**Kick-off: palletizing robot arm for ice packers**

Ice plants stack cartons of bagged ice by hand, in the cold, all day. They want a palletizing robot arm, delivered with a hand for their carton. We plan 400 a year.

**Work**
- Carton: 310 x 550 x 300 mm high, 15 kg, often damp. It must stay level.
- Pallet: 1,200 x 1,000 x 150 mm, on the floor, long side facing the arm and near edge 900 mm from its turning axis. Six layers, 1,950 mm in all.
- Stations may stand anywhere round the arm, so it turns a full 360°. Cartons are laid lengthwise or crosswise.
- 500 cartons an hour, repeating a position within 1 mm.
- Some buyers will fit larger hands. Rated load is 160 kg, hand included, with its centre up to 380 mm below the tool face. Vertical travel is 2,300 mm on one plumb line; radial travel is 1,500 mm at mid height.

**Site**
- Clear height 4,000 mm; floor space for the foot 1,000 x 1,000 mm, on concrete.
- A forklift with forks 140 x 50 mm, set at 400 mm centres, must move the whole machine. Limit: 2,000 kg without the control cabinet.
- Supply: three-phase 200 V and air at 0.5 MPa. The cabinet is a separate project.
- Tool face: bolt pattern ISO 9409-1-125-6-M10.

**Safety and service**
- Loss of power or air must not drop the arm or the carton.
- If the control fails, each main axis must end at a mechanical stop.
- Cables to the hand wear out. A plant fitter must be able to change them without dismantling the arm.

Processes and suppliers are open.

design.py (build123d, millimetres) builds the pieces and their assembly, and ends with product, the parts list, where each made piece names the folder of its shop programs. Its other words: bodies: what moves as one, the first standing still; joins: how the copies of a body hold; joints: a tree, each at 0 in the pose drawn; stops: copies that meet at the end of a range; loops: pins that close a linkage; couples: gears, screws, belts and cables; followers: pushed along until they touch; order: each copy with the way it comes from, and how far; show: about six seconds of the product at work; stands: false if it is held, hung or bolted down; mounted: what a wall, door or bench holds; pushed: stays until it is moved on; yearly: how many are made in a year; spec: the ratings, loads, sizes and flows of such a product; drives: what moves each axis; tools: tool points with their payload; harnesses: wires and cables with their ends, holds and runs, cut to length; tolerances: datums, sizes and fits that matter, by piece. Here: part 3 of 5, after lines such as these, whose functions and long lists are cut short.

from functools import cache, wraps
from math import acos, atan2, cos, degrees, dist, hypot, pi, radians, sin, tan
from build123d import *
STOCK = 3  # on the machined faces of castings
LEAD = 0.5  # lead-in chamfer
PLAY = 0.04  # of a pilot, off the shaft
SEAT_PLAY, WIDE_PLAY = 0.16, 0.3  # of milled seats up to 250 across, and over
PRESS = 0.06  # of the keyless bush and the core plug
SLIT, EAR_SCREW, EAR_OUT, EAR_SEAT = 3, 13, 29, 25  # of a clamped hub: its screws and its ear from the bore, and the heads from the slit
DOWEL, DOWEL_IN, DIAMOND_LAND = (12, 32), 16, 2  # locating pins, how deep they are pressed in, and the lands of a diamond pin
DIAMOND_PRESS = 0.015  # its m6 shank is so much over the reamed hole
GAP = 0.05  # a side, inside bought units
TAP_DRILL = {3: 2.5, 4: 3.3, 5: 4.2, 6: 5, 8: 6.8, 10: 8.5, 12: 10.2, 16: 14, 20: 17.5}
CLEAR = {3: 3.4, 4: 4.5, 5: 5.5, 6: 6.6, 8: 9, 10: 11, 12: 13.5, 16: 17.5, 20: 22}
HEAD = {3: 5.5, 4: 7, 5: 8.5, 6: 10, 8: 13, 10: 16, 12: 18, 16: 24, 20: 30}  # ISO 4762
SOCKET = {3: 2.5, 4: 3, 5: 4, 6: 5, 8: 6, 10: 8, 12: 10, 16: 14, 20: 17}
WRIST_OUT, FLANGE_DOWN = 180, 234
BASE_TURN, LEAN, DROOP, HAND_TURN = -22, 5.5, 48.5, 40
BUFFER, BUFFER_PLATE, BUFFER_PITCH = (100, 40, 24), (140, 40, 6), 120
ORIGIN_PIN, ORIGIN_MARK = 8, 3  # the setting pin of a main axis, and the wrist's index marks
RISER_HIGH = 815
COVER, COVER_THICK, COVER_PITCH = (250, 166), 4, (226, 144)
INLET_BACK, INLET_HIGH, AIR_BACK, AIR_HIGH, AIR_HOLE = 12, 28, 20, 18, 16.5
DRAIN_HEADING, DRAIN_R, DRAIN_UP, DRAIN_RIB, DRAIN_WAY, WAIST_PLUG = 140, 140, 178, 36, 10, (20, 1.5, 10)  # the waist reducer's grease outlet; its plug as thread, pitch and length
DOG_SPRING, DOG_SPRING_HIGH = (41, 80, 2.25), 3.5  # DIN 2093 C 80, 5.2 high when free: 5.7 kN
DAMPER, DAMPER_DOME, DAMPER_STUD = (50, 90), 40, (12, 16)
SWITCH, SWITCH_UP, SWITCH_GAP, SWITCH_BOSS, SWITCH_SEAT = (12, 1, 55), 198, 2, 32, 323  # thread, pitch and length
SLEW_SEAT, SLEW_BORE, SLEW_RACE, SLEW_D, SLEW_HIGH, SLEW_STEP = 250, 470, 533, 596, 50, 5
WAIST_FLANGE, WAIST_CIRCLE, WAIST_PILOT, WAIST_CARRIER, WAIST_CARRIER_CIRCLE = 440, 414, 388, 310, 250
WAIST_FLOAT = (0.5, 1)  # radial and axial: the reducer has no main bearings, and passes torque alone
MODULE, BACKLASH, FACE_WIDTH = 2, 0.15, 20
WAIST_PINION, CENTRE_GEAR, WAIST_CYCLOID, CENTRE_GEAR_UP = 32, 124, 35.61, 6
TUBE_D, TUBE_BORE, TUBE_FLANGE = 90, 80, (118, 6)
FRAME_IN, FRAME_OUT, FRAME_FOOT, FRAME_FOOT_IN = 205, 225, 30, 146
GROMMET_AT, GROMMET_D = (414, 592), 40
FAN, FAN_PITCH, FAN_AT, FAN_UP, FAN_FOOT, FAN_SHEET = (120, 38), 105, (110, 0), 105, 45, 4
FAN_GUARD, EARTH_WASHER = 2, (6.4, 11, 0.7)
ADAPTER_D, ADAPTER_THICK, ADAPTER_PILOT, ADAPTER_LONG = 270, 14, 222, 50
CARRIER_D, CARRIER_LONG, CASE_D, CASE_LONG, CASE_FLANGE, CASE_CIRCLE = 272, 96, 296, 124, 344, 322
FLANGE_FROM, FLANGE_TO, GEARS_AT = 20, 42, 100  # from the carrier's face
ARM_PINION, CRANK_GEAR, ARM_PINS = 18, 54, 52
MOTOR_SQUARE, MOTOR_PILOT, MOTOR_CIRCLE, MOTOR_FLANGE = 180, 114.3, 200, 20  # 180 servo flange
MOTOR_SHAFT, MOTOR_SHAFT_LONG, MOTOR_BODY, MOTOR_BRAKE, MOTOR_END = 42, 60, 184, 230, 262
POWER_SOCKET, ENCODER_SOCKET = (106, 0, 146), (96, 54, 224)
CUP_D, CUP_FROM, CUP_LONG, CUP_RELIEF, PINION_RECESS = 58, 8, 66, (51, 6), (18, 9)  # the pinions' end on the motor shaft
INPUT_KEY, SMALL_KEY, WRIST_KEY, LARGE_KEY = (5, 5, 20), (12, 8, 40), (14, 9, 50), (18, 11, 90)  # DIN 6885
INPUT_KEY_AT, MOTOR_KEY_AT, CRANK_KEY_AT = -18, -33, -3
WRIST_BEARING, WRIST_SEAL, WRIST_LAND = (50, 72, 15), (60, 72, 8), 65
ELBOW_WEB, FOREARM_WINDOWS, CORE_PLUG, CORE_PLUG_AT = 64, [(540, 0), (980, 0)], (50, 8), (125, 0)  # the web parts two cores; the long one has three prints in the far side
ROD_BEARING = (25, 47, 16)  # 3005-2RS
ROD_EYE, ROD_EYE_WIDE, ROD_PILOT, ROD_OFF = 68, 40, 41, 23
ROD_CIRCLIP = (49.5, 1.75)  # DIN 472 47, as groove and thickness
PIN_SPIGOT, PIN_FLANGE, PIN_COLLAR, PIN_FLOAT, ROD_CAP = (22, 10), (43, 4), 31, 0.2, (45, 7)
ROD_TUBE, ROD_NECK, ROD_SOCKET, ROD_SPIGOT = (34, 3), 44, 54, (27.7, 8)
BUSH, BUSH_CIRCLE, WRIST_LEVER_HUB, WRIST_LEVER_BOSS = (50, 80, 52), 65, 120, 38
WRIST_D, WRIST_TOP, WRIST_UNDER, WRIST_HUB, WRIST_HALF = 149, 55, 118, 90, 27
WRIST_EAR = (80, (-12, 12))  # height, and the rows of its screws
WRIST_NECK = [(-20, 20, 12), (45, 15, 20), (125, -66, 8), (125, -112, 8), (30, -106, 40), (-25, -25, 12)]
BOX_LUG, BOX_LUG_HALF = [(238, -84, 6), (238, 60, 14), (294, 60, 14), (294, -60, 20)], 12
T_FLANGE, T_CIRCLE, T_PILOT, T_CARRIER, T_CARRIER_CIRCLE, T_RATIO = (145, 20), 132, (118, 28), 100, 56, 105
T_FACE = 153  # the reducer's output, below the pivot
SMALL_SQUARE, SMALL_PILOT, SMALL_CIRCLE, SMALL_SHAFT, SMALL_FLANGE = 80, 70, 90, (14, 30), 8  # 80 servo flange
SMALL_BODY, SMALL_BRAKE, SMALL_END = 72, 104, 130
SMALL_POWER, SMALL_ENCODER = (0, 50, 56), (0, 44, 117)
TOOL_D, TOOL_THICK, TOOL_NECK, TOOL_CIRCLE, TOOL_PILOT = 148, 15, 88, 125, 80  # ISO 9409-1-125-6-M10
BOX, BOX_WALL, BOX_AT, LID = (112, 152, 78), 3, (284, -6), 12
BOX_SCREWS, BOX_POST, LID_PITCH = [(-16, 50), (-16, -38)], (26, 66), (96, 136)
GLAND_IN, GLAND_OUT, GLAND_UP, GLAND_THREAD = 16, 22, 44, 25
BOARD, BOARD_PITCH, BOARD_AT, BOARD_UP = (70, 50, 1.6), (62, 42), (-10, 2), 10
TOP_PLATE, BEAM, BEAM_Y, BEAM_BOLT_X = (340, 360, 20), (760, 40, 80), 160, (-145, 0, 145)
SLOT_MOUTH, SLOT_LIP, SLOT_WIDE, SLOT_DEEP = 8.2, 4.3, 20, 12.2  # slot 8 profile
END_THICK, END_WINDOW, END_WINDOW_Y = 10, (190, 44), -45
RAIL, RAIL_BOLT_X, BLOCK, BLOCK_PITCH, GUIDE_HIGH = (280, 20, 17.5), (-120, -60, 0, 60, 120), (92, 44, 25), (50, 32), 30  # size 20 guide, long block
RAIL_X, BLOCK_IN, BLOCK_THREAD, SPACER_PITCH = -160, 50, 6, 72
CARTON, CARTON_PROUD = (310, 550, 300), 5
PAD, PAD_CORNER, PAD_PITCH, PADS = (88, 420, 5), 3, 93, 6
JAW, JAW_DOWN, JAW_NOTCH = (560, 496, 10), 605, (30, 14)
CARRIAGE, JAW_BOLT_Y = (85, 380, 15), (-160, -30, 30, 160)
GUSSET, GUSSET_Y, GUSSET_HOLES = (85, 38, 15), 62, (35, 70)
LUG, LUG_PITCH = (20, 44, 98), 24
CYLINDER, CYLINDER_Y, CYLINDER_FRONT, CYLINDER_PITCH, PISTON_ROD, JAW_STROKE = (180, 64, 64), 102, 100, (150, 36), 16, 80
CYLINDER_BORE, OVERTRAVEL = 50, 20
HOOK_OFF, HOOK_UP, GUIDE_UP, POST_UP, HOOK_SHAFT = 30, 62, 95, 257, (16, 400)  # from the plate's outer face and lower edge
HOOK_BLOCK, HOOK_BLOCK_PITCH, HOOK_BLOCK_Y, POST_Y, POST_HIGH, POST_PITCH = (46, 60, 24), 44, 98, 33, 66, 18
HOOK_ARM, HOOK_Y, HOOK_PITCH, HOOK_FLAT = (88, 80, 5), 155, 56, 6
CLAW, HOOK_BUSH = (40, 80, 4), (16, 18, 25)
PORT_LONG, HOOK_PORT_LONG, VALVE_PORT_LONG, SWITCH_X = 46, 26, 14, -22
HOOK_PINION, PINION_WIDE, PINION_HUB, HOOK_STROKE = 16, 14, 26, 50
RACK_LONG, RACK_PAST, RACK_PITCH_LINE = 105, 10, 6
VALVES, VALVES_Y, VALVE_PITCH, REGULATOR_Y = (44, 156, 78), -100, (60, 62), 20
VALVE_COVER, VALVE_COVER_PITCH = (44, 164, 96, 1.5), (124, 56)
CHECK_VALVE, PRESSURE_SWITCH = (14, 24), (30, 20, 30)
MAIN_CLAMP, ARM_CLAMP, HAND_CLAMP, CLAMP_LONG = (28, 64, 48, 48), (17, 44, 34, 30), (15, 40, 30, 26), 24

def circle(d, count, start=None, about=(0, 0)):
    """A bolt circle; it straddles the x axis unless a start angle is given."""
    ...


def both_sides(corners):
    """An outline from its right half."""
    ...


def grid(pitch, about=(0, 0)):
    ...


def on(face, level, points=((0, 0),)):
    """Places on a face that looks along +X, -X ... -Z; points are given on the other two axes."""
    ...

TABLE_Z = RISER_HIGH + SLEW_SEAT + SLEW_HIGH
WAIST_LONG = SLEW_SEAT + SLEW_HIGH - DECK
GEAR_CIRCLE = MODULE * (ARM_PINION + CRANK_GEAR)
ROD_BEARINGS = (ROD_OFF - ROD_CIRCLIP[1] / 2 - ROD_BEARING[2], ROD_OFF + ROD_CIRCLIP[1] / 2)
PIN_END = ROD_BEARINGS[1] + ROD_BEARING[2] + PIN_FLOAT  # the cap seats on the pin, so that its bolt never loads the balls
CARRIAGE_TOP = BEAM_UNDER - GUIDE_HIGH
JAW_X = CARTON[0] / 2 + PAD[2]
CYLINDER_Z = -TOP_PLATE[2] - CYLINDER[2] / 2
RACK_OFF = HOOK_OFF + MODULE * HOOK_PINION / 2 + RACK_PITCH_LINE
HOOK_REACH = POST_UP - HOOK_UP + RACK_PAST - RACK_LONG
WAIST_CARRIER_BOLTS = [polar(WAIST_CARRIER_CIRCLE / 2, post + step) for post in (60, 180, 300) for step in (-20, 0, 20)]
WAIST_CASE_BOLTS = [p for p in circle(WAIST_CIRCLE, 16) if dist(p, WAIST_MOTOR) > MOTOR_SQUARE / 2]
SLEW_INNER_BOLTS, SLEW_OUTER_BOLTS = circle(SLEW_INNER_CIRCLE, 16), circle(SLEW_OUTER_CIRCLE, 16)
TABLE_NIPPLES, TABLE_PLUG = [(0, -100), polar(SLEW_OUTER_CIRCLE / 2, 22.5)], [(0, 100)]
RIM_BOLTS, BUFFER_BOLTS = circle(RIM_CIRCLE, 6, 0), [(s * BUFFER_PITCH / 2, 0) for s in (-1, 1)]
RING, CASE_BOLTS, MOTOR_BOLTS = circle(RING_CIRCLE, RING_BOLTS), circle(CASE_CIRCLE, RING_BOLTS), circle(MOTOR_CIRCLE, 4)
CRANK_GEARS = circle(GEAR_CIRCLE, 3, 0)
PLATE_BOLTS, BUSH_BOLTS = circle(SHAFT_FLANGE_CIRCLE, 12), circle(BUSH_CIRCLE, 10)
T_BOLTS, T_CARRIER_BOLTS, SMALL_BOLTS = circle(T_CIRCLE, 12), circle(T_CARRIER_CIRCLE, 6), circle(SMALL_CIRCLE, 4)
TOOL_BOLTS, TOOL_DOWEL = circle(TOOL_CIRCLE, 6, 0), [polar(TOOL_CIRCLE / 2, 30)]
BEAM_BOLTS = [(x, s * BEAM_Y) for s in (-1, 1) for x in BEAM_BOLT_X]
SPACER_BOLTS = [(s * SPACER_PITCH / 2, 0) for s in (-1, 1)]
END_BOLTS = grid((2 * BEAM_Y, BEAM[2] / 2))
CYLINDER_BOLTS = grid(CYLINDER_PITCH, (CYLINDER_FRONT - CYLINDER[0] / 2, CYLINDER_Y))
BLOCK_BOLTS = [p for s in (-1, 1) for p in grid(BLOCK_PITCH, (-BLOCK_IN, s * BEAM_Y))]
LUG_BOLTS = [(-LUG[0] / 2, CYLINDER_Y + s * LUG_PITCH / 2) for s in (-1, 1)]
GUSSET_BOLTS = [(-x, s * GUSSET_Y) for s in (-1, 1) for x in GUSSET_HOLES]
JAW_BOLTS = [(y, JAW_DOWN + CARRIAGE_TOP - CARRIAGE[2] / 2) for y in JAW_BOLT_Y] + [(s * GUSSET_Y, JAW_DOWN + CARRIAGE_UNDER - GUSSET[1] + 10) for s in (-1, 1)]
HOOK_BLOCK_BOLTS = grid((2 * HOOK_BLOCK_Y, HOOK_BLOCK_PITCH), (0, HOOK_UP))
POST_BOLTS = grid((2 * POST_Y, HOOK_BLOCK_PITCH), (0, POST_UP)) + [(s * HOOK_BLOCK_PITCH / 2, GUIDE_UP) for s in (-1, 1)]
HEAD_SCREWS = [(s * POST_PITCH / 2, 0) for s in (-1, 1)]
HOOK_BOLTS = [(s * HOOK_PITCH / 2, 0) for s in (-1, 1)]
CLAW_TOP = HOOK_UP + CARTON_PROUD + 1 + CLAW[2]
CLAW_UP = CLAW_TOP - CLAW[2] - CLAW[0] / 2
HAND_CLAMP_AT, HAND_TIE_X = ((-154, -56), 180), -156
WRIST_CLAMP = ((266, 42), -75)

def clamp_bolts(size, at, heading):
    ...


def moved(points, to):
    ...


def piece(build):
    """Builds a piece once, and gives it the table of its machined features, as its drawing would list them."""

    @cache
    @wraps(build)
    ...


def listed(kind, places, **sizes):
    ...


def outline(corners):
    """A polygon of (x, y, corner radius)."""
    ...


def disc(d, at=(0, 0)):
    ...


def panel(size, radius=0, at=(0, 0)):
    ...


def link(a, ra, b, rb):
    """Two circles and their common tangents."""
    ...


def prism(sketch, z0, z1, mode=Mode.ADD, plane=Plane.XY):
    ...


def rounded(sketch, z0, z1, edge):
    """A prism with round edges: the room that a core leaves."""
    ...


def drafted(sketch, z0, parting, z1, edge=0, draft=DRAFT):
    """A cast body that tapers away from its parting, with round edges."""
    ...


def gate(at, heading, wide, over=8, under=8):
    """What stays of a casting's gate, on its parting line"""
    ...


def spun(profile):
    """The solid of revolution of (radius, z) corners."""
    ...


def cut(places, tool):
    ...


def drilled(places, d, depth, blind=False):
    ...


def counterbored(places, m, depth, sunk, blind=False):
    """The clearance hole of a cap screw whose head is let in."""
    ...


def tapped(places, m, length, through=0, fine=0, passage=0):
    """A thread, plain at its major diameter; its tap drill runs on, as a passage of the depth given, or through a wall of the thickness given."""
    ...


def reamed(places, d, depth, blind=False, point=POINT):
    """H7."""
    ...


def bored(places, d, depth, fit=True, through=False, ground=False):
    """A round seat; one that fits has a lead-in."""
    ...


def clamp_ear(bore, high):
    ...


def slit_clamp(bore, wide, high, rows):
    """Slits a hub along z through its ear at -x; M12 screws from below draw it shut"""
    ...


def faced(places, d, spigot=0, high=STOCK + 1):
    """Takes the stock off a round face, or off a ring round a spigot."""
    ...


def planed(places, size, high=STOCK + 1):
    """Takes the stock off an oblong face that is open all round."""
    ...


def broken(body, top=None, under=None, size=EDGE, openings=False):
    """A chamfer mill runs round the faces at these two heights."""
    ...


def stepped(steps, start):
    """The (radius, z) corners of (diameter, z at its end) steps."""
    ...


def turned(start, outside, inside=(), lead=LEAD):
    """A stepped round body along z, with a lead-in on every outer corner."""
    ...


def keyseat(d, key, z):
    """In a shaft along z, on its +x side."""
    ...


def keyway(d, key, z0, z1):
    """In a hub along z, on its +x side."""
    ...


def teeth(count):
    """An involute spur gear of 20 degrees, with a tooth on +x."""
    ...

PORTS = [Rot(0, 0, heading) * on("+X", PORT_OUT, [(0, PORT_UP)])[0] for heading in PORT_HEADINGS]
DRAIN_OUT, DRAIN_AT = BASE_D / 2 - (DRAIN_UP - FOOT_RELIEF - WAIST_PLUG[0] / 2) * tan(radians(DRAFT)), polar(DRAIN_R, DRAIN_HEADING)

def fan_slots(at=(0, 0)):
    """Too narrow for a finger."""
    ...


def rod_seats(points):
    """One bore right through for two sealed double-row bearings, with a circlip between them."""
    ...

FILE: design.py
def rod_eye_side():
    end = ROD_SOCKET + ROD_SPIGOT[1]
    with BuildSketch() as side:
        add([disc(ROD_EYE), panel((end, ROD_TUBE[0] + 2), at=(end / 2, 0))])
        fillet(side.vertices().filter_by_position(Axis.X, 1, ROD_EYE / 2 - 1), 12)
    return side.sketch


@piece
def make_rod_eye():
    """Its neck is butt-welded to the tube, right through the wall; the spigot centres the tube and backs the root."""
    with BuildPart() as eye:
        prism(rod_eye_side(), -ROD_EYE_WIDE / 2, ROD_EYE_WIDE / 2)
        faced(on("+X", ROD_SOCKET), ROD_EYE, ROD_SPIGOT[0], ROD_SPIGOT[1] + 1)
        faced(on("+X", ROD_NECK), ROD_EYE + 8, ROD_TUBE[0], ROD_SOCKET - ROD_NECK + 1)
        bored(on("+Z", ROD_EYE_WIDE / 2), ROD_PILOT, ROD_EYE_WIDE, fit=False, through=True)
        rod_seats([(0, 0)])
    return eye.part


@piece
def make_rod_pin():
    with BuildPart() as pin:
        turned(1 - PIN_SPIGOT[1], [(PIN_SPIGOT[0] - PLAY / 2, 0), PIN_FLANGE, (PIN_COLLAR, ROD_BEARINGS[0]), (ROD_BEARING[0], PIN_END)], [(CLEAR[12], PIN_END)])
    return pin.part


@piece
def make_rod_cap():
    with BuildPart() as cap:
        turned(0, [(PIN_COLLAR, 2), ROD_CAP], [(CLEAR[12], ROD_CAP[1])])
    return cap.part


# ---------------------------------------------------------------- wrist

T_AXIS = [(WRIST_OUT, 0)]
T_SEAT = T_PILOT[1] + STOCK
T_NECK = WRIST_UNDER - WRIST_TOP - T_SEAT
UPRIGHT = Plane((WRIST_OUT, 0, 0), (1, 0, 0), (0, 1, 0))
WRIST_PORTS = [(WRIST_OUT, s * 50) for s in (-1, 1)]


@piece
def wrist_housing_skin():
    tall, middle = WRIST_UNDER - WRIST_TOP + 2 * STOCK + 4, -(WRIST_UNDER + WRIST_TOP) / 2
    with BuildPart() as skin:
        prism(disc(WRIST_D), -WRIST_UNDER - 10, 0, plane=UPRIGHT)
        add(drafted(panel((2 * WRIST_D, tall), at=(WRIST_OUT, middle)), -WRIST_D, 0, WRIST_D), mode=Mode.INTERSECT)
        add(drafted(outline(WRIST_NECK), 3 - WRIST_HALF, 0, WRIST_HALF - 3, 5))
        add(drafted(disc(WRIST_HUB), -WRIST_HALF - STOCK, 0, WRIST_HALF + STOCK))
        add(drafted(outline(BOX_LUG), -BOX_LUG_HALF, 0, BOX_LUG_HALF, 3))
        for at in moved(BOX_SCREWS, BOX_AT):
            add(drafted(disc(BOX_POST[0], at), -BOX_POST[1], 0, 0, 2))
        add(drafted(clamp_ear(WRIST_BEARING[0], WRIST_EAR[0]), 1 - WRIST_HALF, 0, WRIST_HALF - 1, 2))
        gate((-WRIST_BEARING[0] / 2 - EAR_OUT, WRIST_EAR[0] / 4, 0), 180, 24)
    return skin.part


@cache
def wrist_housing_room():
    with BuildPart() as room:
        prism(disc(T_PILOT[0] - 2 * STOCK - 2), -WRIST_UNDER - 40, T_PILOT[1] - WRIST_UNDER, plane=UPRIGHT)
        prism(disc(SMALL_PILOT - 2 * STOCK - 2), -WRIST_UNDER, 35 - WRIST_TOP, plane=UPRIGHT)
        prism(disc(WRIST_BEARING[0] - 2 * STOCK - 2), -WRIST_HALF - 30, WRIST_HALF + 30)
    return room.part


@piece
def make_wrist_housing():
    """Two M12 at 130 N m clamp it on its shaft: friction holds 2,200 N m for the 1,300 of levelling, and the key bears a collision."""
    motor_face = on("+Y", -WRIST_TOP, T_AXIS)
    with BuildPart() as housing:
        add(wrist_housing_skin())
        add(wrist_housing_room(), mode=Mode.SUBTRACT)
        faced(on("+Z", WRIST_HALF) + on("-Z", -WRIST_HALF), WRIST_HUB)
        bored(on("+Z", WRIST_HALF), WRIST_BEARING[0], 2 * WRIST_HALF, through=True)
        keyway(WRIST_BEARING[0], WRIST_KEY, -WRIST_HALF, WRIST_HALF)
        slit_clamp(WRIST_BEARING[0], 2 * WRIST_HALF, *WRIST_EAR)
        faced(on("-Y", -WRIST_UNDER, T_AXIS), WRIST_D + 2, high=STOCK + 3)
        bored(on("-Y", -WRIST_UNDER, T_AXIS), T_PILOT[0] + PLAY, T_SEAT)
        bored(on("-Y", T_SEAT - WRIST_UNDER, T_AXIS), SMALL_PILOT, T_NECK, through=True)  # the motor's seat, in line with the reducer's
        tapped(on("-Y", -WRIST_UNDER, moved(T_BOLTS, T_AXIS[0])), 6, 12)
        faced(motor_face, SMALL_CIRCLE + 21, high=STOCK + 3)
        cut(motor_face, spun([(0, 0), (SMALL_PILOT / 2 + LEAD, 0), (SMALL_PILOT / 2, -LEAD), (0, -LEAD)]))
        listed("lead", motor_face, d=SMALL_PILOT, fit=True)
        tapped(on("+Y", -WRIST_TOP, moved(SMALL_BOLTS, T_AXIS[0])), 6, 14)
        tapped(on("+Y", -WRIST_TOP, WRIST_PORTS), 6, 10, T_NECK)
        tapped(on("-Z", -BOX_POST[1], moved(BOX_SCREWS, BOX_AT)), 6, 15)
        tapped(on("+Z", BOX_LUG_HALF, clamp_bolts(ARM_CLAMP, *WRIST_CLAMP)), 6, 14)
        drilled(on("-Z", -WRIST_D / 2, [(WRIST_OUT, 8 - WRIST_UNDER)]), ORIGIN_MARK, 2, blind=True)
    return housing.part


TOOL_DRAIN = on("+X", TOOL_NECK / 2, [(0, FLANGE_DOWN - T_FACE - 10)])[0]  # the wrist reducer's grease outlet


@piece
def make_tool_flange():
    """z = 0 at the tool face, ISO 9409-1-125-6-M10."""
    top = FLANGE_DOWN - T_FACE
    with BuildPart() as flange:
        turned(0, [(TOOL_D, TOOL_THICK), (TOOL_NECK, top), (32 - PLAY, top + 4)], [(TOOL_PILOT, 6), (T_CARRIER_CIRCLE + 19, top - 20), (0, top + 4)])
        drilled(on("+Z", top, T_CARRIER_BOLTS), CLEAR[10], 20)
        drilled(on("+Z", top + 4), 12, 17, blind=True)
        tapped([TOOL_DRAIN], 6, 10, TOOL_NECK / 2 - 4)
        tapped(on("-Z", 0, TOOL_BOLTS), 10, TOOL_THICK, TOOL_THICK)
        reamed(on("-Z", 0, TOOL_DOWEL), 10, TOOL_THICK)
        drilled(on("-Y", -TOOL_D / 2, [(0, TOOL_THICK / 2)]), ORIGIN_MARK, 2, blind=True)
    return flange.part


@piece
def make_junction_board():
    """Fuses the hand's 24 V and quenches its valve coils"""
    with BuildPart() as board:
        prism(panel(BOARD), 0, BOARD[2])
        with Locations(*grid(BOARD_PITCH)):
            Hole(1.6)
    return board.part

# ---------------------------------------------------------------- hand


@piece
def make_hand_plate():
    with BuildPart() as plate:
        prism(panel(TOP_PLATE, 10), -TOP_PLATE[2], 4)
        faced(on("+Z", 0), hypot(*TOP_PLATE[:2]), TOOL_PILOT - SEAT_PLAY, 5)
        broken(plate, 0, -TOP_PLATE[2])
        drilled(on("+Z", 0, TOOL_BOLTS), CLEAR[10], TOP_PLATE[2])
        reamed(on("+Z", 0, TOOL_DOWEL), 10, 12, blind=True)
        counterbored(on("+Z", 0, BEAM_BOLTS), 8, TOP_PLATE[2], 11)
        counterbored(on("+Z", 0, [(-x, -y) for x, y in CYLINDER_BOLTS]), 6, TOP_PLATE[2], 7)
        tapped(on("+Z", 0, clamp_bolts(HAND_CLAMP, *HAND_CLAMP_AT)), 6, 13)
        drilled(on("+Z", 0, [(HAND_TIE_X, s * 11) for s in (-1, 1)]), CLEAR[6], TOP_PLATE[2])  # for a cable tie
    return plate.part


def beam_section():
    """40 x 80, with six T-slots and two screw ports."""
    _, wide, high = BEAM
    half = [(SLOT_MOUTH / 2, 1), (SLOT_MOUTH / 2, -SLOT_LIP), (SLOT_WIDE / 2, -SLOT_LIP), (SLOT_WIDE / 2, -SLOT_LIP - 3), (SLOT_WIDE / 4, -SLOT_DEEP)]
    slot = outline(both_sides(half))
    with BuildSketch() as section:
        RectangleRounded(wide, high, 4)
        with Locations(*(Location((0, s * high / 2), 90 - s * 90) for s in (-1, 1)), *(Location((x, y), -90 if x > 0 else 90) for x, y in grid((wide, high / 2)))):
            add(slot, mode=Mode.SUBTRACT)
        with GridLocations(0, high / 2, 1, 2):
            Circle(TAP_DRILL[8] / 2, mode=Mode.SUBTRACT)
        RectangleRounded(wide - 9, 13, 3, mode=Mode.SUBTRACT)
    return section.sketch


@piece
def make_hand_beam():
    ports = [(0, s * BEAM[2] / 4) for s in (-1, 1)]
    with BuildPart() as beam:
        prism(beam_section(), -BEAM[0] / 2, BEAM[0] / 2, plane=Plane.YZ)
        tapped(on("+X", BEAM[0] / 2, ports) + on("-X", -BEAM[0] / 2, ports), 8, 24)
    return beam.part


@piece
def make_end_plate():
    with BuildPart() as plate:
        prism(panel((TOP_PLATE[1], BEAM[2]), 4), 0, END_THICK)
        broken(plate, END_THICK, 0)
        drilled(on("+Z", END_THICK, END_BOLTS), CLEAR[8], END_THICK)
    return plate.part


VALVE_BOLTS = grid(VALVE_PITCH, (VALVES_Y + 10, 0))


@piece
def make_valve_plate():
    """The end plate that carries the valves; their ports look through its window."""
    with BuildPart() as plate:
        prism(panel((TOP_PLATE[1], BEAM[2]), 4), 0, END_THICK)
        prism(panel(END_WINDOW, 8, (END_WINDOW_Y, 0)), 0, END_THICK, Mode.SUBTRACT)
        broken(plate, END_THICK, 0, openings=True)
        drilled(on("+Z", END_THICK, END_BOLTS), CLEAR[8], END_THICK)
        drilled(on("+Z", END_THICK, VALVE_BOLTS), CLEAR[5], END_THICK)
    return plate.part


@piece
def make_valve_cover():
    deep, wide, high, t = VALVE_COVER
    side, end = -wide / 2, VALVES[1] / 2 - 2
    with BuildPart() as cover:
        prism(outline([(side, -deep), (side, t, 2 * t), (end, t), (end, 0), (side + t, 0, t), (side + t, -deep)]), -high / 2, high / 2, plane=Plane.XZ)
        with Locations(*grid(VALVE_COVER_PITCH)):
            Hole(CLEAR[4] / 2)
    return cover.part


@piece
def make_carriage():
    """x = 0 at the edge that the clamp plate is screwed to."""
    with BuildPart() as carriage:
        prism(panel(CARRIAGE, 3, (-CARRIAGE[0] / 2, 0)), 0, CARRIAGE[2])
        drilled(on("+Z", CARRIAGE[2], BLOCK_BOLTS), CLEAR[5], CARRIAGE[2])
        drilled(on("+Z", CARRIAGE[2], LUG_BOLTS), CLEAR[8], CARRIAGE[2])
        drilled(on("+Z", CARRIAGE[2], GUSSET_BOLTS), CLEAR[6], CARRIAGE[2])
        tapped(on("+X", 0, [(y, CARRIAGE[2] / 2) for y in JAW_BOLT_Y]), 8, 18)
    return carriage.part


@piece
def make_jaw_spacer():
    """Holds the far carriage fast in a beam's slot, where it is set for the carton's width"""
    with BuildPart() as block:
        prism(panel(BLOCK, 3), 0, GUIDE_HIGH)
        counterbored(on("+Z", GUIDE_HIGH, SPACER_BOLTS), 8, GUIDE_HIGH, 10)
        tapped(on("+Z", GUIDE_HIGH, grid(BLOCK_PITCH)), 5, 12)
    return block.part


@piece
def make_gusset():
    long, high, thick = GUSSET
    with BuildPart() as gusset:
        prism(outline([(0, 0), (-long, 0), (-long, -20, 5), (-25, -high, 5), (0, -high)]), -thick / 2, thick / 2)
        tapped(on("+Y", 0, [(-x, 0) for x in GUSSET_HOLES]), 6, 12)
        tapped(on("+X", 0, [(10 - high, 0)]), 8, 18)
    return gusset.part


@piece
def make_cylinder_lug():
    with BuildPart() as lug:
        prism(panel(LUG[1:], 2, (0, LUG[2] / 2)), -LUG[0], 0, plane=Plane.YZ)
        drilled(on("+X", 0, [(0, CYLINDER_Z - CARRIAGE_TOP)]), CLEAR[10], LUG[0])
        tapped(on("-Z", 0, moved(LUG_BOLTS, (0, -CYLINDER_Y))), 8, 18)
    return lug.part


@piece
def make_clamp_plate():
    """y = 0 at its lower edge, z = 0 at its inner face; the notches pass the rails."""
    with BuildPart() as plate:
        prism(panel(JAW, 6, (0, JAW[1] / 2)), 0, JAW[2])
        for s in (-1, 1):
            prism(panel((JAW_NOTCH[0], 2 * JAW_NOTCH[1]), 3, (s * BEAM_Y, JAW[1])), 0, JAW[2], Mode.SUBTRACT)
        broken(plate, JAW[2], 0)
        drilled(on("+Z", JAW[2], JAW_BOLTS), CLEAR[8], JAW[2])
        tapped(on("+Z", JAW[2], HOOK_BLOCK_BOLTS + POST_BOLTS), 6, JAW[2], JAW[2])
    return plate.part


@piece
def make_grip_pad():
    with BuildPart() as pad:
        prism(panel(PAD, PAD_CORNER, (0, PAD[1] / 2)), 0, PAD[2])
    return pad.part


def standing_block(axis, high):
    """Screwed on a clamp plate; the axis that it carries is z."""
    _, wide, thick = HOOK_BLOCK
    prism(panel((wide, high), 3, (0, high / 2 - axis)), -thick / 2, thick / 2)
    drilled(on("+Y", high - axis, [(s * HOOK_BLOCK_PITCH / 2, 0) for s in (-1, 1)]), CLEAR[6], high)


@piece
def make_hook_block():
    with BuildPart() as block:
        standing_block(HOOK_OFF, HOOK_BLOCK[0])
        reamed(on("+Z", HOOK_BLOCK[2] / 2), HOOK_BUSH[1], HOOK_BLOCK[2])
    return block.part


@piece
def make_rack_guide():
    with BuildPart() as guide:
        standing_block(RACK_OFF, POST_HIGH)
        reamed(on("+Z", HOOK_BLOCK[2] / 2), HOOK_BUSH[1], HOOK_BLOCK[2])
    return guide.part


@piece
def make_cylinder_post():
    with BuildPart() as post:
        standing_block(RACK_OFF, POST_HIGH)
        drilled(on("+Z", HOOK_BLOCK[2] / 2, HEAD_SCREWS), CLEAR[5], HOOK_BLOCK[2])
    return post.part


@piece
def make_hook_shaft():
    d, long = HOOK_SHAFT
    with BuildPart() as shaft:
        prism(disc(d - PLAY), -long / 2, long / 2, plane=Plane.YZ)
        planed(on("+Z", HOOK_FLAT, [(s * (HOOK_Y + 1), 0) for s in (-1, 1)]), (HOOK_ARM[0] + 3, d))
        tapped(on("+Z", HOOK_FLAT, [p for s in (-1, 1) for p in moved(HOOK_BOLTS, (s * HOOK_Y, 0))]), 5, 10, HOOK_FLAT + d / 2)
        reamed(on("+Z", d / 2, [(PINION_WIDE, 0)]), 5, d)
    return shaft.part


@piece
def make_hook_pinion():
    """Pinned to the hook shaft, which one stroke of the rack turns half round."""
    half, top = PINION_WIDE / 2, MODULE * (HOOK_PINION + 2)
    with BuildPart() as gear:
        turned(-half, [(top, half), (PINION_HUB, 3 * half)])
        with BuildPart(mode=Mode.SUBTRACT):
            prism(disc(top + 2), -half, half)
            prism(teeth(HOOK_PINION), -half, half, Mode.SUBTRACT)
        reamed(on("+Z", 3 * half), HOOK_SHAFT[0], 4 * half)
        reamed(on("+Y", PINION_HUB / 2, [(0, PINION_WIDE)]), 5, PINION_HUB)
    return gear.part


@piece
def make_hook_rack():
    """A round rack on the piston rod; its teeth point to -y."""
    d, pitch, slope = HOOK_SHAFT[0] - PLAY, pi * MODULE, tan(radians(20))
    flank = [(pitch / 4 - depth * slope, depth - RACK_PITCH_LINE) for depth in (-1.25 * MODULE, 1.25 * MODULE)]
    gap = outline(flank + [(-x, y) for x, y in flank[::-1]])
    with BuildPart() as rack:
        prism(disc(d), 0, RACK_LONG, plane=Plane.YZ)
        for k in range(-1, HOOK_PINION // 2 + 2):
            prism(Pos(RACK_PAST + k * pitch, 0) * gap, -d, d, Mode.SUBTRACT)
        tapped(on("+X", RACK_LONG), 8, 15)
    return rack.part


@piece
def make_hook_arm():
    with BuildPart() as arm:
        prism(panel(HOOK_ARM, 4, (0, HOOK_ARM[1] / 2 - 12)), 0, HOOK_ARM[2])
        with Locations(*HOOK_BOLTS):
            Hole(CLEAR[5] / 2)
        tapped(on("+Z", HOOK_ARM[2], moved(HOOK_BOLTS, (0, CLAW_UP))), 5, HOOK_ARM[2], HOOK_ARM[2])
    return arm.part


@piece
def make_hook_claw():
    """An angle on the arm's tip, which swings in under the carton; its corner lies on x."""
    leg, reach, t = CLAW
    with BuildPart() as claw:
        prism(outline([(0, 0), (leg, 0), (leg, t), (t, t), (t, reach), (0, reach)]), -HOOK_ARM[0] / 2, HOOK_ARM[0] / 2, plane=Plane.YZ)
        drilled(on("-Z", 0, moved(HOOK_BOLTS, (0, CLAW_TOP - CLAW_UP))), CLEAR[5], t)
    return claw.part


# ---------------------------------------------------------------- standard parts


def sleeve(start, outside, inside=(), mode=Mode.ADD, plane=Plane.XY):
    """A stepped round body without chamfers, for what is bought."""
    outer = stepped(outside, start)
    inner = stepped(inside, start) if inside else [(0, start), (0, outer[-1][1])]
    add(plane * spun(outer + inner[::-1]), mode=mode)


def holes(points, d, z0, z1, plane=Plane.XY):
    prism(Sketch() + [disc(d, p) for p in points], z0, z1, Mode.SUBTRACT, plane)


def hexagon(across):
    return outline(circle(across / cos(radians(30)), 6, 0))


@piece
def make_screw(m, long):
    with BuildPart() as screw:
        add(spun([(0, -long), (m / 2 - 0.5, -long), (m / 2, 0.5 - long), (m / 2, 0), (HEAD[m] / 2, 0), (HEAD[m] / 2, 0.9 * m), (0.44 * HEAD[m], m), (0, m)]))
        prism(hexagon(SOCKET[m]), 0.45 * m, m, Mode.SUBTRACT)
    return screw.part


@piece
def make_nut(d, across, high):
    with BuildPart() as nut:
        prism(hexagon(across), 0, high)
        Hole(d / 2)
    return nut.part


@piece
def make_dowel(d, long):
    with BuildPart() as dowel:
        turned(0, [(d, long)], lead=d / 10)
    return dowel.part


@piece
def make_diamond_pin(d, long):
    """Its head bears by two lands at +y and -y, so its hole may lie 0.12 nearer to the round pin, or further from it"""
    with BuildPart() as pin:
        turned(0, [(d + DIAMOND_PRESS, DOWEL_IN), (d - PLAY, long)], lead=d / 10)
        with BuildPart(mode=Mode.SUBTRACT):
            prism(disc(d), DOWEL_IN, long)
            prism(outline(both_sides([(DIAMOND_LAND / 2, -d / 2), (d / 3, 0), (DIAMOND_LAND / 2, d / 2)])), DOWEL_IN, long, Mode.SUBTRACT)
    return pin.part


@piece
def make_key(wide, high, long):
    with BuildPart() as key:
        prism(link((0, (wide - long) / 2), wide / 2, (0, (long - wide) / 2), wide / 2), 0, high, plane=Plane.YZ)
    return key.part


@piece
def make_o_ring(bore, cord=3):
    with BuildPart() as ring:
        Torus((bore + cord) / 2, cord / 2)
    return ring.part


def face_groove(bore, z, way, cord=3):
    sleeve(min(z, z + way * 0.8 * cord), [(bore + 2.4 * cord, max(z, z + way * 0.8 * cord))], [(bore - 0.3 * cord, max(z, z + way * 0.8 * cord))], Mode.SUBTRACT)


@piece
def make_lip_seal(bore, outside, wide):
    r, big = bore / 2, outside / 2
    with BuildPart() as seal:
        add(spun([(r + 1, 0), (big, 0), (big, wide), (big - 2, wide), (big - 2, 2), (r + 3, 2), (r + 3, wide - 1), (r, wide - 1), (r, wide - 3), (r + 1, wide - 4)]))
    return seal.part


def race(bore, outside):
    """Radii at both ends of a taper bearing's rollers."""
    return outside / 2 - 2, outside / 2 - (outside - bore) / 5


@piece
def make_cone(bore, outside, wide):
    """With its rollers; z = 0 at its back face."""
    large, small = race(bore, outside)
    with BuildPart() as cone:
        add(spun([(bore / 2 + 1, 0), (large - 3, 0), (large - 3, 1), (large - GAP, 1), (large - GAP, 7), (small - GAP, wide - 4), (small - GAP, wide - 1), (small - 3, wide), (bore / 2 + 1, wide), (bore / 2, wide - 1), (bore / 2, 1)]))
    return cone.part


@piece
def make_cup(bore, outside, wide):
    large, small = race(bore, outside)
    with BuildPart() as cup:
        add(spun([(large, 3), (outside / 2, 3), (outside / 2, wide - 1), (outside / 2 - 1, wide), (small, wide), (small, wide - 4), (large, 7)]))
    return cup.part


@piece
def make_ring(bore, outside, wide):
    with BuildPart() as ring:
        turned(0, [(outside, wide)], [(bore, wide)], lead=0.3)
    return ring.part


def ball_races(gap):
    """The inner ring's outside, with its two rows of balls."""
    bore, _, wide = ROD_BEARING
    r, ball = bore / 2 + 3.5 + gap, 5
    return [p for row in (wide / 4, 3 * wide / 4) for p in ((r, row - ball / 2 - gap), (r + ball, row - ball / 2 - gap, 2), (r + ball, row + ball / 2 + gap, 2), (r, row + ball / 2 + gap))]


@piece
def make_rod_bearing_ring(d, gap):
    races, wide = ball_races(gap), ROD_BEARING[2]
    with BuildPart() as ring:
        add(spun([(d / 2, 0, 0.6), (races[0][0], 0), *races, (races[0][0], wide), (d / 2, wide, 0.6)]))
    return ring.part


@piece
def make_shim(bore, outside, thick):
    with BuildPart() as shim:
        sleeve(0, [(outside - 0.2, thick)], [(bore, thick)])
    return shim.part


@piece
def make_locknut(bore, outside, high):
    """KM; z = 0 at its narrow face."""
    with BuildPart() as nut:
        add(spun([(bore / 2, 0), (outside / 2 - 4, 0), (outside / 2, 2.5), (outside / 2, high), (bore / 2, high)]))
        with PolarLocations(outside / 2, 4):
            Box(6, 7, 3 * high, mode=Mode.SUBTRACT)
    return nut.part


@piece
def make_keyless_bush():
    """As tightened."""
    bore, outside, long = BUSH
    with BuildPart() as bush:
        turned(0, [(outside + PRESS, long)], [(bore - PRESS, long)])
        holes(BUSH_BOLTS, 8, 0, BUSH[2])
        holes(BUSH_BOLTS, CLEAR[8], 22, BUSH[2])
    return bush.part


@piece
def make_nipple():
    with BuildPart() as nipple:
        add(spun([(0, -4), (3, -4), (3, 4), (2.2, 6), (3.2, 9), (2, 11), (0, 11)]))
        prism(hexagon(7), 0, 3)
    return nipple.part


@piece
def make_set_screw(m, long):
    with BuildPart() as screw:
        turned(-long, [(m, 0)])
        prism(hexagon(m / 2), -m / 2, 0, Mode.SUBTRACT)
    return screw.part


@piece
def make_buffer():
    with BuildPart() as buffer:
        prism(panel(BUFFER, 4), 0, BUFFER[2])
        fillet(buffer.edges().group_by(Axis.Z)[-1], 2)
        prism(panel(BUFFER_PLATE, 4), 0, BUFFER_PLATE[2])
        holes(BUFFER_BOLTS, CLEAR[8], 0, BUFFER_PLATE[2])
    return buffer.part


@piece
def make_damper():
    """z = 0 at its seat."""
    (d, long), (stud, stud_long) = DAMPER, DAMPER_STUD
    with BuildPart() as damper:
        with Locations((0, 0, long - DAMPER_DOME)):
            Sphere(DAMPER_DOME)
        prism(disc(d), long - 14, long, Mode.INTERSECT)
        sleeve(-stud_long, [(stud, 0), (d, 6), (d - 2, long - 14)])
    return damper.part


@piece
def make_dog_spring():
    """As fitted: its inner edge bears on the dog."""
    bore, outside, thick = DOG_SPRING
    with BuildPart() as spring:
        add(spun([(bore / 2, 0), (bore / 2 + 1, 0), (outside / 2, DOG_SPRING_HIGH - thick), (outside / 2, DOG_SPRING_HIGH), (outside / 2 - 1, DOG_SPRING_HIGH), (bore / 2, thick)]))
    return spring.part


@piece
def make_core_plug():
    d, high = CORE_PLUG
    with BuildPart() as plug:
        turned(-high, [(d + PRESS, 0)], [(0, 1.5 - high), (d - 3, 0)])
    return plug.part


@piece
def make_circlip():
    groove, thick = ROD_CIRCLIP
    with BuildPart() as ring:
        prism(disc(groove), -thick / 2, thick / 2)
        holes([(1, 0)], groove - 7, -thick, thick)
        prism(panel((groove, 8), at=(groove / 2, 0)), -thick, thick, Mode.SUBTRACT)
    return ring.part


@piece
def make_grommet():
    wall = FRAME_OUT - FRAME_IN
    with BuildPart() as grommet:
        turned(-4, [(GROMMET_D + 6, 0), (GROMMET_D, wall), (GROMMET_D + 10, wall + 4)], [(GROMMET_D - 10, wall + 4)], lead=1.2)
    return grommet.part


@piece
def make_cable_clamp(bore, wide, high, pitch):
    """A cushioned block clamp; the cable runs along x, and its two halves are drawn as one"""
    with BuildPart() as clamp:
        prism(panel((wide, high), 2, (0, high / 2)), -CLAMP_LONG / 2, CLAMP_LONG / 2, plane=Plane.YZ)
        holes([(0, high / 2)], bore, -CLAMP_LONG, CLAMP_LONG, Plane.YZ)
        holes([(0, -pitch / 2), (0, pitch / 2)], CLEAR[6], 0, high)
    return clamp.part


# ---------------------------------------------------------------- waist bearing, reducers and motors


def slew_race(gap):
    r, middle = SLEW_RACE / 2 + gap, SLEW_HIGH / 2
    return [p for row in (middle - 9, middle + 9) for p in ((r, row - 6), (r + 6, row), (r, row + 6))]


@piece
def make_slew_inner():
    top = SLEW_HIGH - SLEW_STEP
    with BuildPart() as ring:
        add(spun([(SLEW_BORE / 2, 1), (SLEW_BORE / 2 + 1, 0), (SLEW_RACE / 2, 0), *slew_race(0), (SLEW_RACE / 2, top), (SLEW_BORE / 2, top)]))
        counterbored(on("+Z", top, SLEW_INNER_BOLTS), 12, top, 13)
    return ring.part


@piece
def make_slew_outer():
    r = SLEW_RACE / 2 + 2 * GAP
    with BuildPart() as ring:
        add(spun([(SLEW_D / 2, SLEW_STEP), (r, SLEW_STEP), *slew_race(2 * GAP), (r, SLEW_HIGH), (SLEW_D / 2 - 1, SLEW_HIGH), (SLEW_D / 2, SLEW_HIGH - 1)]))
        holes(SLEW_OUTER_BOLTS, 12, SLEW_HIGH - 24, SLEW_HIGH)
        holes(TABLE_NIPPLES[1:], 4, SLEW_HIGH / 2, SLEW_HIGH)  # grease port
    return ring.part


@piece
def make_waist_carrier():
    with BuildPart() as carrier:
        sleeve(0, [(WAIST_CARRIER, 20), (WAIST_CARRIER + 24, 76), (WAIST_CARRIER, 88)], [TUBE_FLANGE, (TUBE_D + 1, 70), (146, 88)])
        face_groove(102, TUBE_FLANGE[1], 1)
        holes(WAIST_CARRIER_BOLTS, 16, 0, 32)
        holes([DRAIN_AT], DRAIN_WAY, 0, 88)  # the grease's way through the cycloid stage to the outlet
        with Locations(DRAIN_AT):
            face_groove(DRAIN_WAY + 4, 0, 1)
    return carrier.part


@piece
def make_waist_case():
    top, bore, free = WAIST_LONG, WAIST_CARRIER + 2 * WAIST_FLOAT[0], WAIST_FLOAT[1]
    with BuildPart() as case:
        sleeve(8, [(WAIST_PILOT, top - 24), (WAIST_FLANGE, top), (WAIST_PILOT, top + 8)], [(bore, 20 - free), (bore + 24, 76 + free), (bore, 90), (130, top), (WAIST_PILOT - 5, top + 8)])
        face_groove(392, top, -1)
        holes(WAIST_CASE_BOLTS, 12, top - 24, top)
        holes(circle(200, 3), 30, 90, top)  # open to the gear room
    return case.part


@piece
def make_centre_gear():
    under = WAIST_LONG + CENTRE_GEAR_UP
    with BuildPart() as gear:
        sleeve(71, [(144, 90 - GAP), (130 - 2 * GAP, WAIST_LONG + GAP), (144, under)])
        prism(teeth(CENTRE_GEAR), under, under + FACE_WIDTH)
        holes([(0, 0)], TUBE_D + 6, 0, under + FACE_WIDTH)
    return gear.part


def crank_journal(gap):
    return 24 - gap, [(30 + 2 * gap, 44 - gap), (44 + 2 * gap, 76 + gap), (30 + 2 * gap, GEARS_AT)]


@piece
def make_arm_carrier():
    with BuildPart() as carrier:
        sleeve(0, [(CARRIER_D, 26), (CARRIER_D + 10, 86), (CARRIER_D, CARRIER_LONG)], [(ADAPTER_PILOT, 3), (ADAPTER_PILOT + 4.8, 7), (ADAPTER_PILOT, 11), (CUP_D + 8, 40), (46, CARRIER_LONG)])
        with Locations(*CRANK_GEARS):
            sleeve(*crank_journal(GAP), mode=Mode.SUBTRACT)
        holes(RING, 12, 0, 25)
    return carrier.part


@piece
def make_arm_case():
    bore, tips = CARRIER_D + 4 * GAP, GEAR_CIRCLE + MODULE * (CRANK_GEAR + 2)
    with BuildPart() as case:
        sleeve(6, [(CASE_D, FLANGE_FROM), (CASE_FLANGE, FLANGE_TO), (CASE_D, 52), (CASE_D - 4.8, 56), (CASE_D, 72), (CASE_D - 4, CASE_LONG)], [(bore, 26 - GAP), (bore + 10, 86 + GAP), (bore, CARRIER_LONG + 2), (tips + 2, CASE_LONG)])
        holes(CASE_BOLTS, CLEAR[12], FLANGE_FROM, FLANGE_TO)
    return case.part


@piece
def make_crank_gear():
    """One of the three eccentric shafts of an arm reducer; the lobed discs stay undrawn"""
    with BuildPart() as gear:
        sleeve(*crank_journal(0))
        prism(teeth(CRANK_GEAR), GEARS_AT, GEARS_AT + FACE_WIDTH)
    return gear.part


def motor_section(square, corner):
    """A square with its corners cut back for the flange's screws."""
    a, b = square / 2, square / 2 - corner
    return outline([(i * x, j * y, 4) for i, j in ((1, 1), (-1, 1), (-1, -1), (1, -1)) for x, y in ((a, b), (b, a))[:: i * j]])


def rotor_steps(gap):
    return [(MOTOR_SHAFT + 2 * gap, 14 - gap), (56 + 2 * gap, 44 - 40 * gap), (96 + 20 * gap, MOTOR_BODY - 30 + 40 * gap), (50 + 2 * gap, MOTOR_BODY - 10 + gap), (28 + 2 * gap, MOTOR_BODY)]


@piece
def make_motor_flange():
    with BuildPart() as flange:
        prism(motor_section(MOTOR_SQUARE, 16), 0, MOTOR_FLANGE)
        prism(disc(MOTOR_PILOT - PLAY), -4, 0)
        sleeve(-4, rotor_steps(GAP), mode=Mode.SUBTRACT)
        face_groove(125, 0, 1)
        holes(MOTOR_BOLTS, CLEAR[12], 0, MOTOR_FLANGE)
    return flange.part


@piece
def make_motor_stator():
    with BuildPart() as stator:
        prism(motor_section(MOTOR_SQUARE - 32, 34), MOTOR_FLANGE, MOTOR_BODY)
        prism(panel((56, 36), 6, (POWER_SOCKET[0] - 10, 0)), POWER_SOCKET[2] + 12, MOTOR_BODY)
        prism(disc(26, POWER_SOCKET[:2]), POWER_SOCKET[2], MOTOR_BODY)
        sleeve(-4, rotor_steps(GAP), mode=Mode.SUBTRACT)
    return stator.part


@piece
def make_motor_rotor():
    with BuildPart() as rotor:
        sleeve(-MOTOR_SHAFT_LONG, [(MOTOR_SHAFT - 2, 1 - MOTOR_SHAFT_LONG), *rotor_steps(0)[:-1], (28, MOTOR_BODY + 14), (110, MOTOR_BODY + 22), (20, MOTOR_BRAKE + 12), (56, MOTOR_BRAKE + 14)])
        holes([(0, 0)], 8, -MOTOR_SHAFT_LONG, 22 - MOTOR_SHAFT_LONG)
        keyseat(MOTOR_SHAFT, SMALL_KEY, MOTOR_KEY_AT)
    return rotor.part


@piece
def make_motor_brake():
    with BuildPart() as brake:
        turned(MOTOR_BODY, [(130, MOTOR_BRAKE)], [(32, MOTOR_BODY + 13.7), (114, MOTOR_BODY + 22.3), (32, MOTOR_BRAKE)], lead=3)
    return brake.part


@piece
def make_motor_encoder():
    with BuildPart() as encoder:
        turned(MOTOR_BRAKE, [(96, MOTOR_END)], lead=4)
        prism(link((36, 18), 13, ENCODER_SOCKET[:2], 12), MOTOR_BRAKE + 7, MOTOR_END - 6)
        prism(disc(19, ENCODER_SOCKET[:2]), ENCODER_SOCKET[2], MOTOR_END - 6)
        holes([(0, 0)], 62, MOTOR_BRAKE, MOTOR_BRAKE + 15)
    return encoder.part


def small_rotor_steps(gap):
    return [(SMALL_SHAFT[0] + 2 * gap, 8 - gap), (20 + 2 * gap, 18 - 20 * gap), (40 + 10 * gap, 58 + 20 * gap), (18 + 2 * gap, SMALL_BODY - 5 + gap), (10 + 2 * gap, SMALL_BODY)]


@piece
def make_small_stator():
    with BuildPart() as stator:
        prism(motor_section(SMALL_SQUARE, 6), 0, SMALL_FLANGE)
        prism(motor_section(SMALL_SQUARE - 6, 20), SMALL_FLANGE, SMALL_BODY)
        prism(disc(SMALL_PILOT - PLAY), -3, 0)
        prism(disc(19, SMALL_POWER[::2]), -SMALL_POWER[1], -30, plane=Plane.XZ)
        sleeve(-3, small_rotor_steps(GAP), mode=Mode.SUBTRACT)
        face_groove(74, 0, 1, 2)
        holes(SMALL_BOLTS, CLEAR[6], 0, SMALL_FLANGE)
    return stator.part


@piece
def make_small_rotor():
    with BuildPart() as rotor:
        sleeve(-SMALL_SHAFT[1], [*small_rotor_steps(0)[:-1], (10, SMALL_BODY + 8), (48, SMALL_BODY + 12), (8, SMALL_BRAKE + 8), (30, SMALL_BRAKE + 10)])
        keyseat(SMALL_SHAFT[0], INPUT_KEY, INPUT_KEY_AT)
    return rotor.part


@piece
def make_small_brake():
    with BuildPart() as brake:
        turned(SMALL_BODY, [(68, SMALL_BRAKE)], [(14, SMALL_BODY + 7.7), (52, SMALL_BODY + 12.3), (14, SMALL_BRAKE)], lead=1.5)
    return brake.part


@piece
def make_small_encoder():
    with BuildPart() as encoder:
        turned(SMALL_BRAKE, [(60, SMALL_END)], lead=3)
        prism(disc(14, SMALL_ENCODER[::2]), -SMALL_ENCODER[1], -24, plane=Plane.XZ)
        holes([(0, 0)], 34, SMALL_BRAKE, SMALL_BRAKE + 11)
    return encoder.part


T_OUT, INPUT_SCREW_Z = WRIST_UNDER - T_FACE, WRIST_UNDER - WRIST_TOP + INPUT_KEY_AT


@piece
def make_wrist_case():
    """z = 0 at the housing's underside."""
    bore = T_CARRIER + 2 * GAP
    with BuildPart() as case:
        sleeve(T_OUT + 3, [(T_PILOT[0], -T_FLANGE[1]), (T_FLANGE[0], 0), (T_PILOT[0], 8), (T_PILOT[0] - 4.8, 12), T_PILOT], [(bore, -20 - GAP), (bore + 6, 4 + GAP), (bore, 20), (24, T_PILOT[1])])
        holes(T_BOLTS, CLEAR[6], -T_FLANGE[1], 0)
        holes(circle(84, 4), 12, 20, T_PILOT[1])  # the grease enters here, and leaves by the middle of the output
    return case.part


@piece
def make_wrist_carrier():
    with BuildPart() as carrier:
        sleeve(T_OUT, [(T_CARRIER, -20), (T_CARRIER + 6, 4), (T_CARRIER, 14)], [(32, T_OUT + 5), (16, 14)])
        holes(circle(24, 4), 6, T_OUT, 14)
        face_groove(35, T_OUT, 1, 2)
        holes(T_CARRIER_BOLTS, 10, T_OUT, T_OUT + 20)
    return carrier.part


@piece
def make_wrist_input():
    flange = WRIST_UNDER - WRIST_TOP
    with BuildPart() as gear:
        sleeve(T_OUT + 8, [(14, 16), (24 - 2 * GAP, T_PILOT[1] + GAP), (28, flange - 6)], [(0, flange - SMALL_SHAFT[1]), (SMALL_SHAFT[0], flange - 6)])
        keyway(SMALL_SHAFT[0], INPUT_KEY, flange - SMALL_SHAFT[1], flange - 6)
        holes([(0, INPUT_SCREW_Z)], 5, -14, 0, Plane.YZ)
    return gear.part


# ---------------------------------------------------------------- electrics


@piece
def make_inlet(pitch, opening, insert=12):
    """A heavy-duty bulkhead housing with its insert: a low one with pins, or a tall one with sockets."""
    with BuildPart() as inlet:
        prism(panel([v + 12 for v in pitch], 4), 0, 5)
        prism(panel([v + 7 for v in opening], 4), 5, INLET_HIGH)
        prism(panel([v - 1 for v in opening], 2), insert, INLET_HIGH, Mode.SUBTRACT)
        prism(panel([v - 2 for v in opening], 2), -INLET_BACK, 0)
        holes(grid(pitch), CLEAR[4], 0, 5)
    return inlet.part


@piece
def make_air_inlet():
    with BuildPart() as fitting:
        sleeve(-AIR_BACK, [(16, AIR_HIGH)])
        prism(hexagon(19), 0, 6)
        holes([(0, 0)], 6, -AIR_BACK, AIR_HIGH)
    return fitting.part


@piece
def make_fan():
    side, deep = FAN
    with BuildPart() as fan:
        prism(panel((side, side), 6), 0, deep)
        sleeve(0, [(side - 5, deep)], [(48, deep)], Mode.SUBTRACT)
        with Locations((0, 0, deep / 2)), PolarLocations(40, 7):
            Box(37, 22, 1.6, rotation=(50, 0, 0))
        holes(grid((FAN_PITCH, FAN_PITCH)), CLEAR[4], 0, deep)
    return fan.part


@piece
def make_fan_guard():
    with BuildPart() as guard:
        prism(panel((FAN[0], FAN[0]), 6), 0, FAN_GUARD)
        prism(fan_slots(), 0, FAN_GUARD, Mode.SUBTRACT)
        holes(grid((FAN_PITCH, FAN_PITCH)), CLEAR[4], 0, FAN_GUARD)
    return guard.part


@piece
def make_earth_washer():
    bore, outside, thick = EARTH_WASHER
    with BuildPart() as washer:
        sleeve(0, [(outside, thick)], [(bore, thick)])
        with PolarLocations(outside / 2, 8):
            Box(2, 1.6, 2 * thick, mode=Mode.SUBTRACT)
    return washer.part


@piece
def make_overtravel_switch():
    """z = 0 at its face."""
    with BuildPart() as switch:
        sleeve(-SWITCH[2], [(SWITCH[0], 10 - SWITCH[2]), (SWITCH[0] - 1.5, 15 - SWITCH[2]), (SWITCH[0], 0)])
    return switch.part


GLANDS = on("+X", BOX[0] / 2, [(GLAND_IN, -GLAND_UP)]) + on("-Y", -BOX[1] / 2, [(GLAND_OUT, -GLAND_UP)])


@piece
def make_junction_box():
    """z = 0 at its back; it opens toward -z."""
    rim = LID - BOX[2]
    with BuildPart() as box:
        prism(panel(BOX, 8), rim, 0)
        prism(panel([v - 2 * BOX_WALL for v in BOX], 5), rim, -BOX_WALL, Mode.SUBTRACT)
        for at in grid(LID_PITCH):
            prism(panel((12, 12), 4, at), rim, 0)
        for at in grid(BOARD_PITCH, BOARD_AT):
            prism(disc(7, at), -BOARD_UP, 0)
        holes(grid(LID_PITCH), 4, rim, rim + 12)
        holes(grid(BOARD_PITCH, BOARD_AT), 3, -BOARD_UP, -2)
        holes(BOX_SCREWS, CLEAR[6], -BOX_WALL, 0)
        for gland in GLANDS:
            holes([(0, 0)], GLAND_THREAD, -BOX_WALL, 0, Plane(gland))
    return box.part


@piece
def make_junction_lid():
    with BuildPart() as lid:
        prism(panel(BOX, 8), -BOX[2], LID - BOX[2])
        fillet(lid.edges().group_by(Axis.Z)[0], 3)
        prism(panel([v - 28 for v in BOX], 5), BOX_WALL - BOX[2], 0, Mode.SUBTRACT)
        counterbored(on("-Z", -BOX[2], grid(LID_PITCH)), 4, LID, 5)
    return lid.part


@piece
def make_gland():
    with BuildPart() as gland:
        turned(-8, [(GLAND_THREAD, 8), (30, 26)], lead=2)
        prism(hexagon(30), 0, 5)
        holes([(0, 0)], HAND_CLAMP[0], -8, 26)
    return gland.part

# ---------------------------------------------------------------- the hand's bought parts


@piece
def make_slot_nut(m):
    """z = 0 at the beam's face."""
    half = [(7, -SLOT_LIP), (7, -SLOT_LIP - 3.5), (4.5, -SLOT_LIP - 6.5)]
    with BuildPart() as nut:
        prism(outline(half + [(-x, y) for x, y in half[::-1]]), -11, 11, plane=Plane.YZ)
        holes([(0, 0)], m, -SLOT_DEEP, 0)
    return nut.part


def rail_section(gap):
    _, wide, high = RAIL
    half = [(wide / 2 + gap, 0), (wide / 2 + gap, -8), (wide / 2 - 3 + gap, -11), (wide / 2 + gap, -14), (wide / 2 + gap, -high - gap)]
    return outline(both_sides(half))


@piece
def make_rail():
    with BuildPart() as rail:
        prism(rail_section(0), -RAIL[0] / 2, RAIL[0] / 2, plane=Plane.YZ)
        counterbored(on("-Z", -RAIL[2], [(x, 0) for x in RAIL_BOLT_X]), 5, RAIL[2], 8.5)
    return rail.part


@piece
def make_guide_block():
    with BuildPart() as block:
        prism(panel(BLOCK, 2), -GUIDE_HIGH, BLOCK[2] - GUIDE_HIGH)
        prism(rail_section(GAP), -BLOCK[0], BLOCK[0], Mode.SUBTRACT, Plane.YZ)
        holes(grid(BLOCK_PITCH), 5, -GUIDE_HIGH, BLOCK_THREAD - GUIDE_HIGH)
    return block.part


CYLINDER_BACK = CYLINDER_FRONT - CYLINDER[0]
CYLINDER_PORTS = [(CYLINDER_BACK + 28, 0), (CYLINDER_FRONT - 33, 0)]


@piece
def make_clamp_cylinder():
    """With two flow controls."""
    start = CYLINDER_BACK + 25
    with BuildPart() as cylinder:
        prism(panel(CYLINDER[1:], 4), CYLINDER_BACK, CYLINDER_FRONT, plane=Plane.YZ)
        for at in CYLINDER_PORTS:
            prism(disc(13, at), 0, PORT_LONG, plane=Plane.XZ)
        sleeve(start, [(CYLINDER_BORE, start + 25 + OVERTRAVEL + JAW_STROKE), (PISTON_ROD + 2 * GAP, CYLINDER_FRONT)], mode=Mode.SUBTRACT, plane=Plane.YZ)
        holes(CYLINDER_PORTS, 4, 15, PORT_LONG, Plane.XZ)
        holes(moved(CYLINDER_BOLTS, (0, -CYLINDER_Y)), 6, CYLINDER[2] / 2 - 14, CYLINDER[2] / 2)
        holes([(SWITCH_X, 8)], 3, -CYLINDER[2] / 2, 6 - CYLINDER[2] / 2)
    return cylinder.part


@piece
def make_clamp_piston():
    start, end = CYLINDER_BACK + 25 + OVERTRAVEL, JAW_X - LUG[0]
    with BuildPart() as piston:
        sleeve(start, [(CYLINDER_BORE - 2 * GAP, start + 25), (PISTON_ROD, end)], [(0, end - 20), (10, end)], plane=Plane.YZ)
    return piston.part


@piece
def make_cylinder_switch():
    with BuildPart() as switch:
        prism(panel((12, 30), 2), -7, 0)
        holes([(0, 8)], CLEAR[3], -7, 0)
    return switch.part


HOOK_PORTS, HEAD_HALF = [(4, 0), (66, 0)], POST_Y - HOOK_BLOCK[2] / 2


@piece
def make_hook_cylinder():
    """Bore 25; its square head is tapped on both sides."""
    with BuildPart() as cylinder:
        sleeve(0, [(32, 88), (20, 96)], plane=Plane.YZ)
        prism(panel((34, 34), 5), -HEAD_HALF, HEAD_HALF)
        for at in HOOK_PORTS:
            prism(disc(10, at), 0, HOOK_PORT_LONG, plane=Plane.XZ)
        sleeve(0, [(25, 20 + HOOK_STROKE), (10 + 2 * GAP, 96)], mode=Mode.SUBTRACT, plane=Plane.YZ)
        holes(HOOK_PORTS, 2.5, 10, HOOK_PORT_LONG, Plane.XZ)
        for s in (-1, 1):
            holes(HEAD_SCREWS, 5, *sorted((s * HEAD_HALF, s * (HEAD_HALF - 7.5))))
    return cylinder.part


@piece
def make_hook_piston():
    with BuildPart() as piston:
        sleeve(0, [(25 - 2 * GAP, 20), (10, HOOK_REACH), (8, HOOK_REACH + 12)], plane=Plane.YZ)
    return piston.part


VALVE_PORTS = [(x, y) for x in (-131, -97) for y in (-10, 10)]
VALVE_SOCKET, SENSOR_SOCKET = (-56, 0), (-32, 10)


@piece
def make_valve_terminal():
    """z = 0 on the valve plate."""
    deep, wide, high = VALVES
    with BuildPart() as valves:
        prism(panel((wide, high), 3, (VALVES_Y, 0)), 0, deep)
        prism(panel((60, high), at=(VALVES_Y - wide / 2, 0)), 0, 10, Mode.SUBTRACT)
        for at, d in [(p, 11) for p in VALVE_PORTS] + [(VALVE_SOCKET, 12), (SENSOR_SOCKET, 8)]:
            prism(disc(d, at), -VALVE_PORT_LONG, 0)
        holes(VALVE_PORTS, 4, -VALVE_PORT_LONG, 0)
        holes(VALVE_BOLTS, 5, 0, 14)
        holes(grid(VALVE_COVER_PITCH, (VALVES_Y, 0)), 4, deep - 12, deep)
    return valves.part


@piece
def make_regulator():
    start = VALVES_Y + VALVES[1] / 2
    with BuildPart() as regulator:
        add(rounded(panel((2 * (REGULATOR_Y - start), 88), 10, (REGULATOR_Y, 0)), 0, 52, 4))
        holes([(REGULATOR_Y, 0)], 10, 0, 10)
    return regulator.part


@piece
def make_check_valve():
    """Shuts the air in the hand if its hose or the supply fails"""
    with BuildPart() as valve:
        sleeve(-7, [(10, 0), CHECK_VALVE], [(5, CHECK_VALVE[1])])
        prism(hexagon(CHECK_VALVE[0] + 1), 10, 16)
        Hole(2.5)
    return valve.part


@piece
def make_pressure_switch():
    wide, high, deep = PRESSURE_SWITCH
    with BuildPart() as switch:
        prism(panel((wide, high), 2, (VALVES_Y, -(VALVES[2] + high) / 2)), VALVES[0] - deep - 2, VALVES[0] - 2)
    return switch.part


@piece
def make_air_filter():
    start = 2 * REGULATOR_Y - VALVES_Y - VALVES[1] / 2
    with BuildPart() as bowl:
        with Locations((0, 0, 32)):
            sleeve(start, [(26, start + 12), (44, start + 70), (36, start + 120), (14, start + 146)], plane=Plane.YZ)
    return bowl.part


@piece
def make_carton():
    with BuildPart() as carton:
        add(rounded(panel(CARTON, 5), 0, CARTON[2], 4))
    return carton.part


# ---------------------------------------------------------------- places

FLIP = Rot(180, 0, 0)
RISER = Rot(0, 0, BASE_TURN)
BASE = RISER * Pos(0, 0, RISER_HIGH)
INLET_PLATE, SIDE_COVER = [BASE * port * Pos(0, 0, COVER_THICK) for port in PORTS]
TABLE = Pos(0, 0, TABLE_Z)
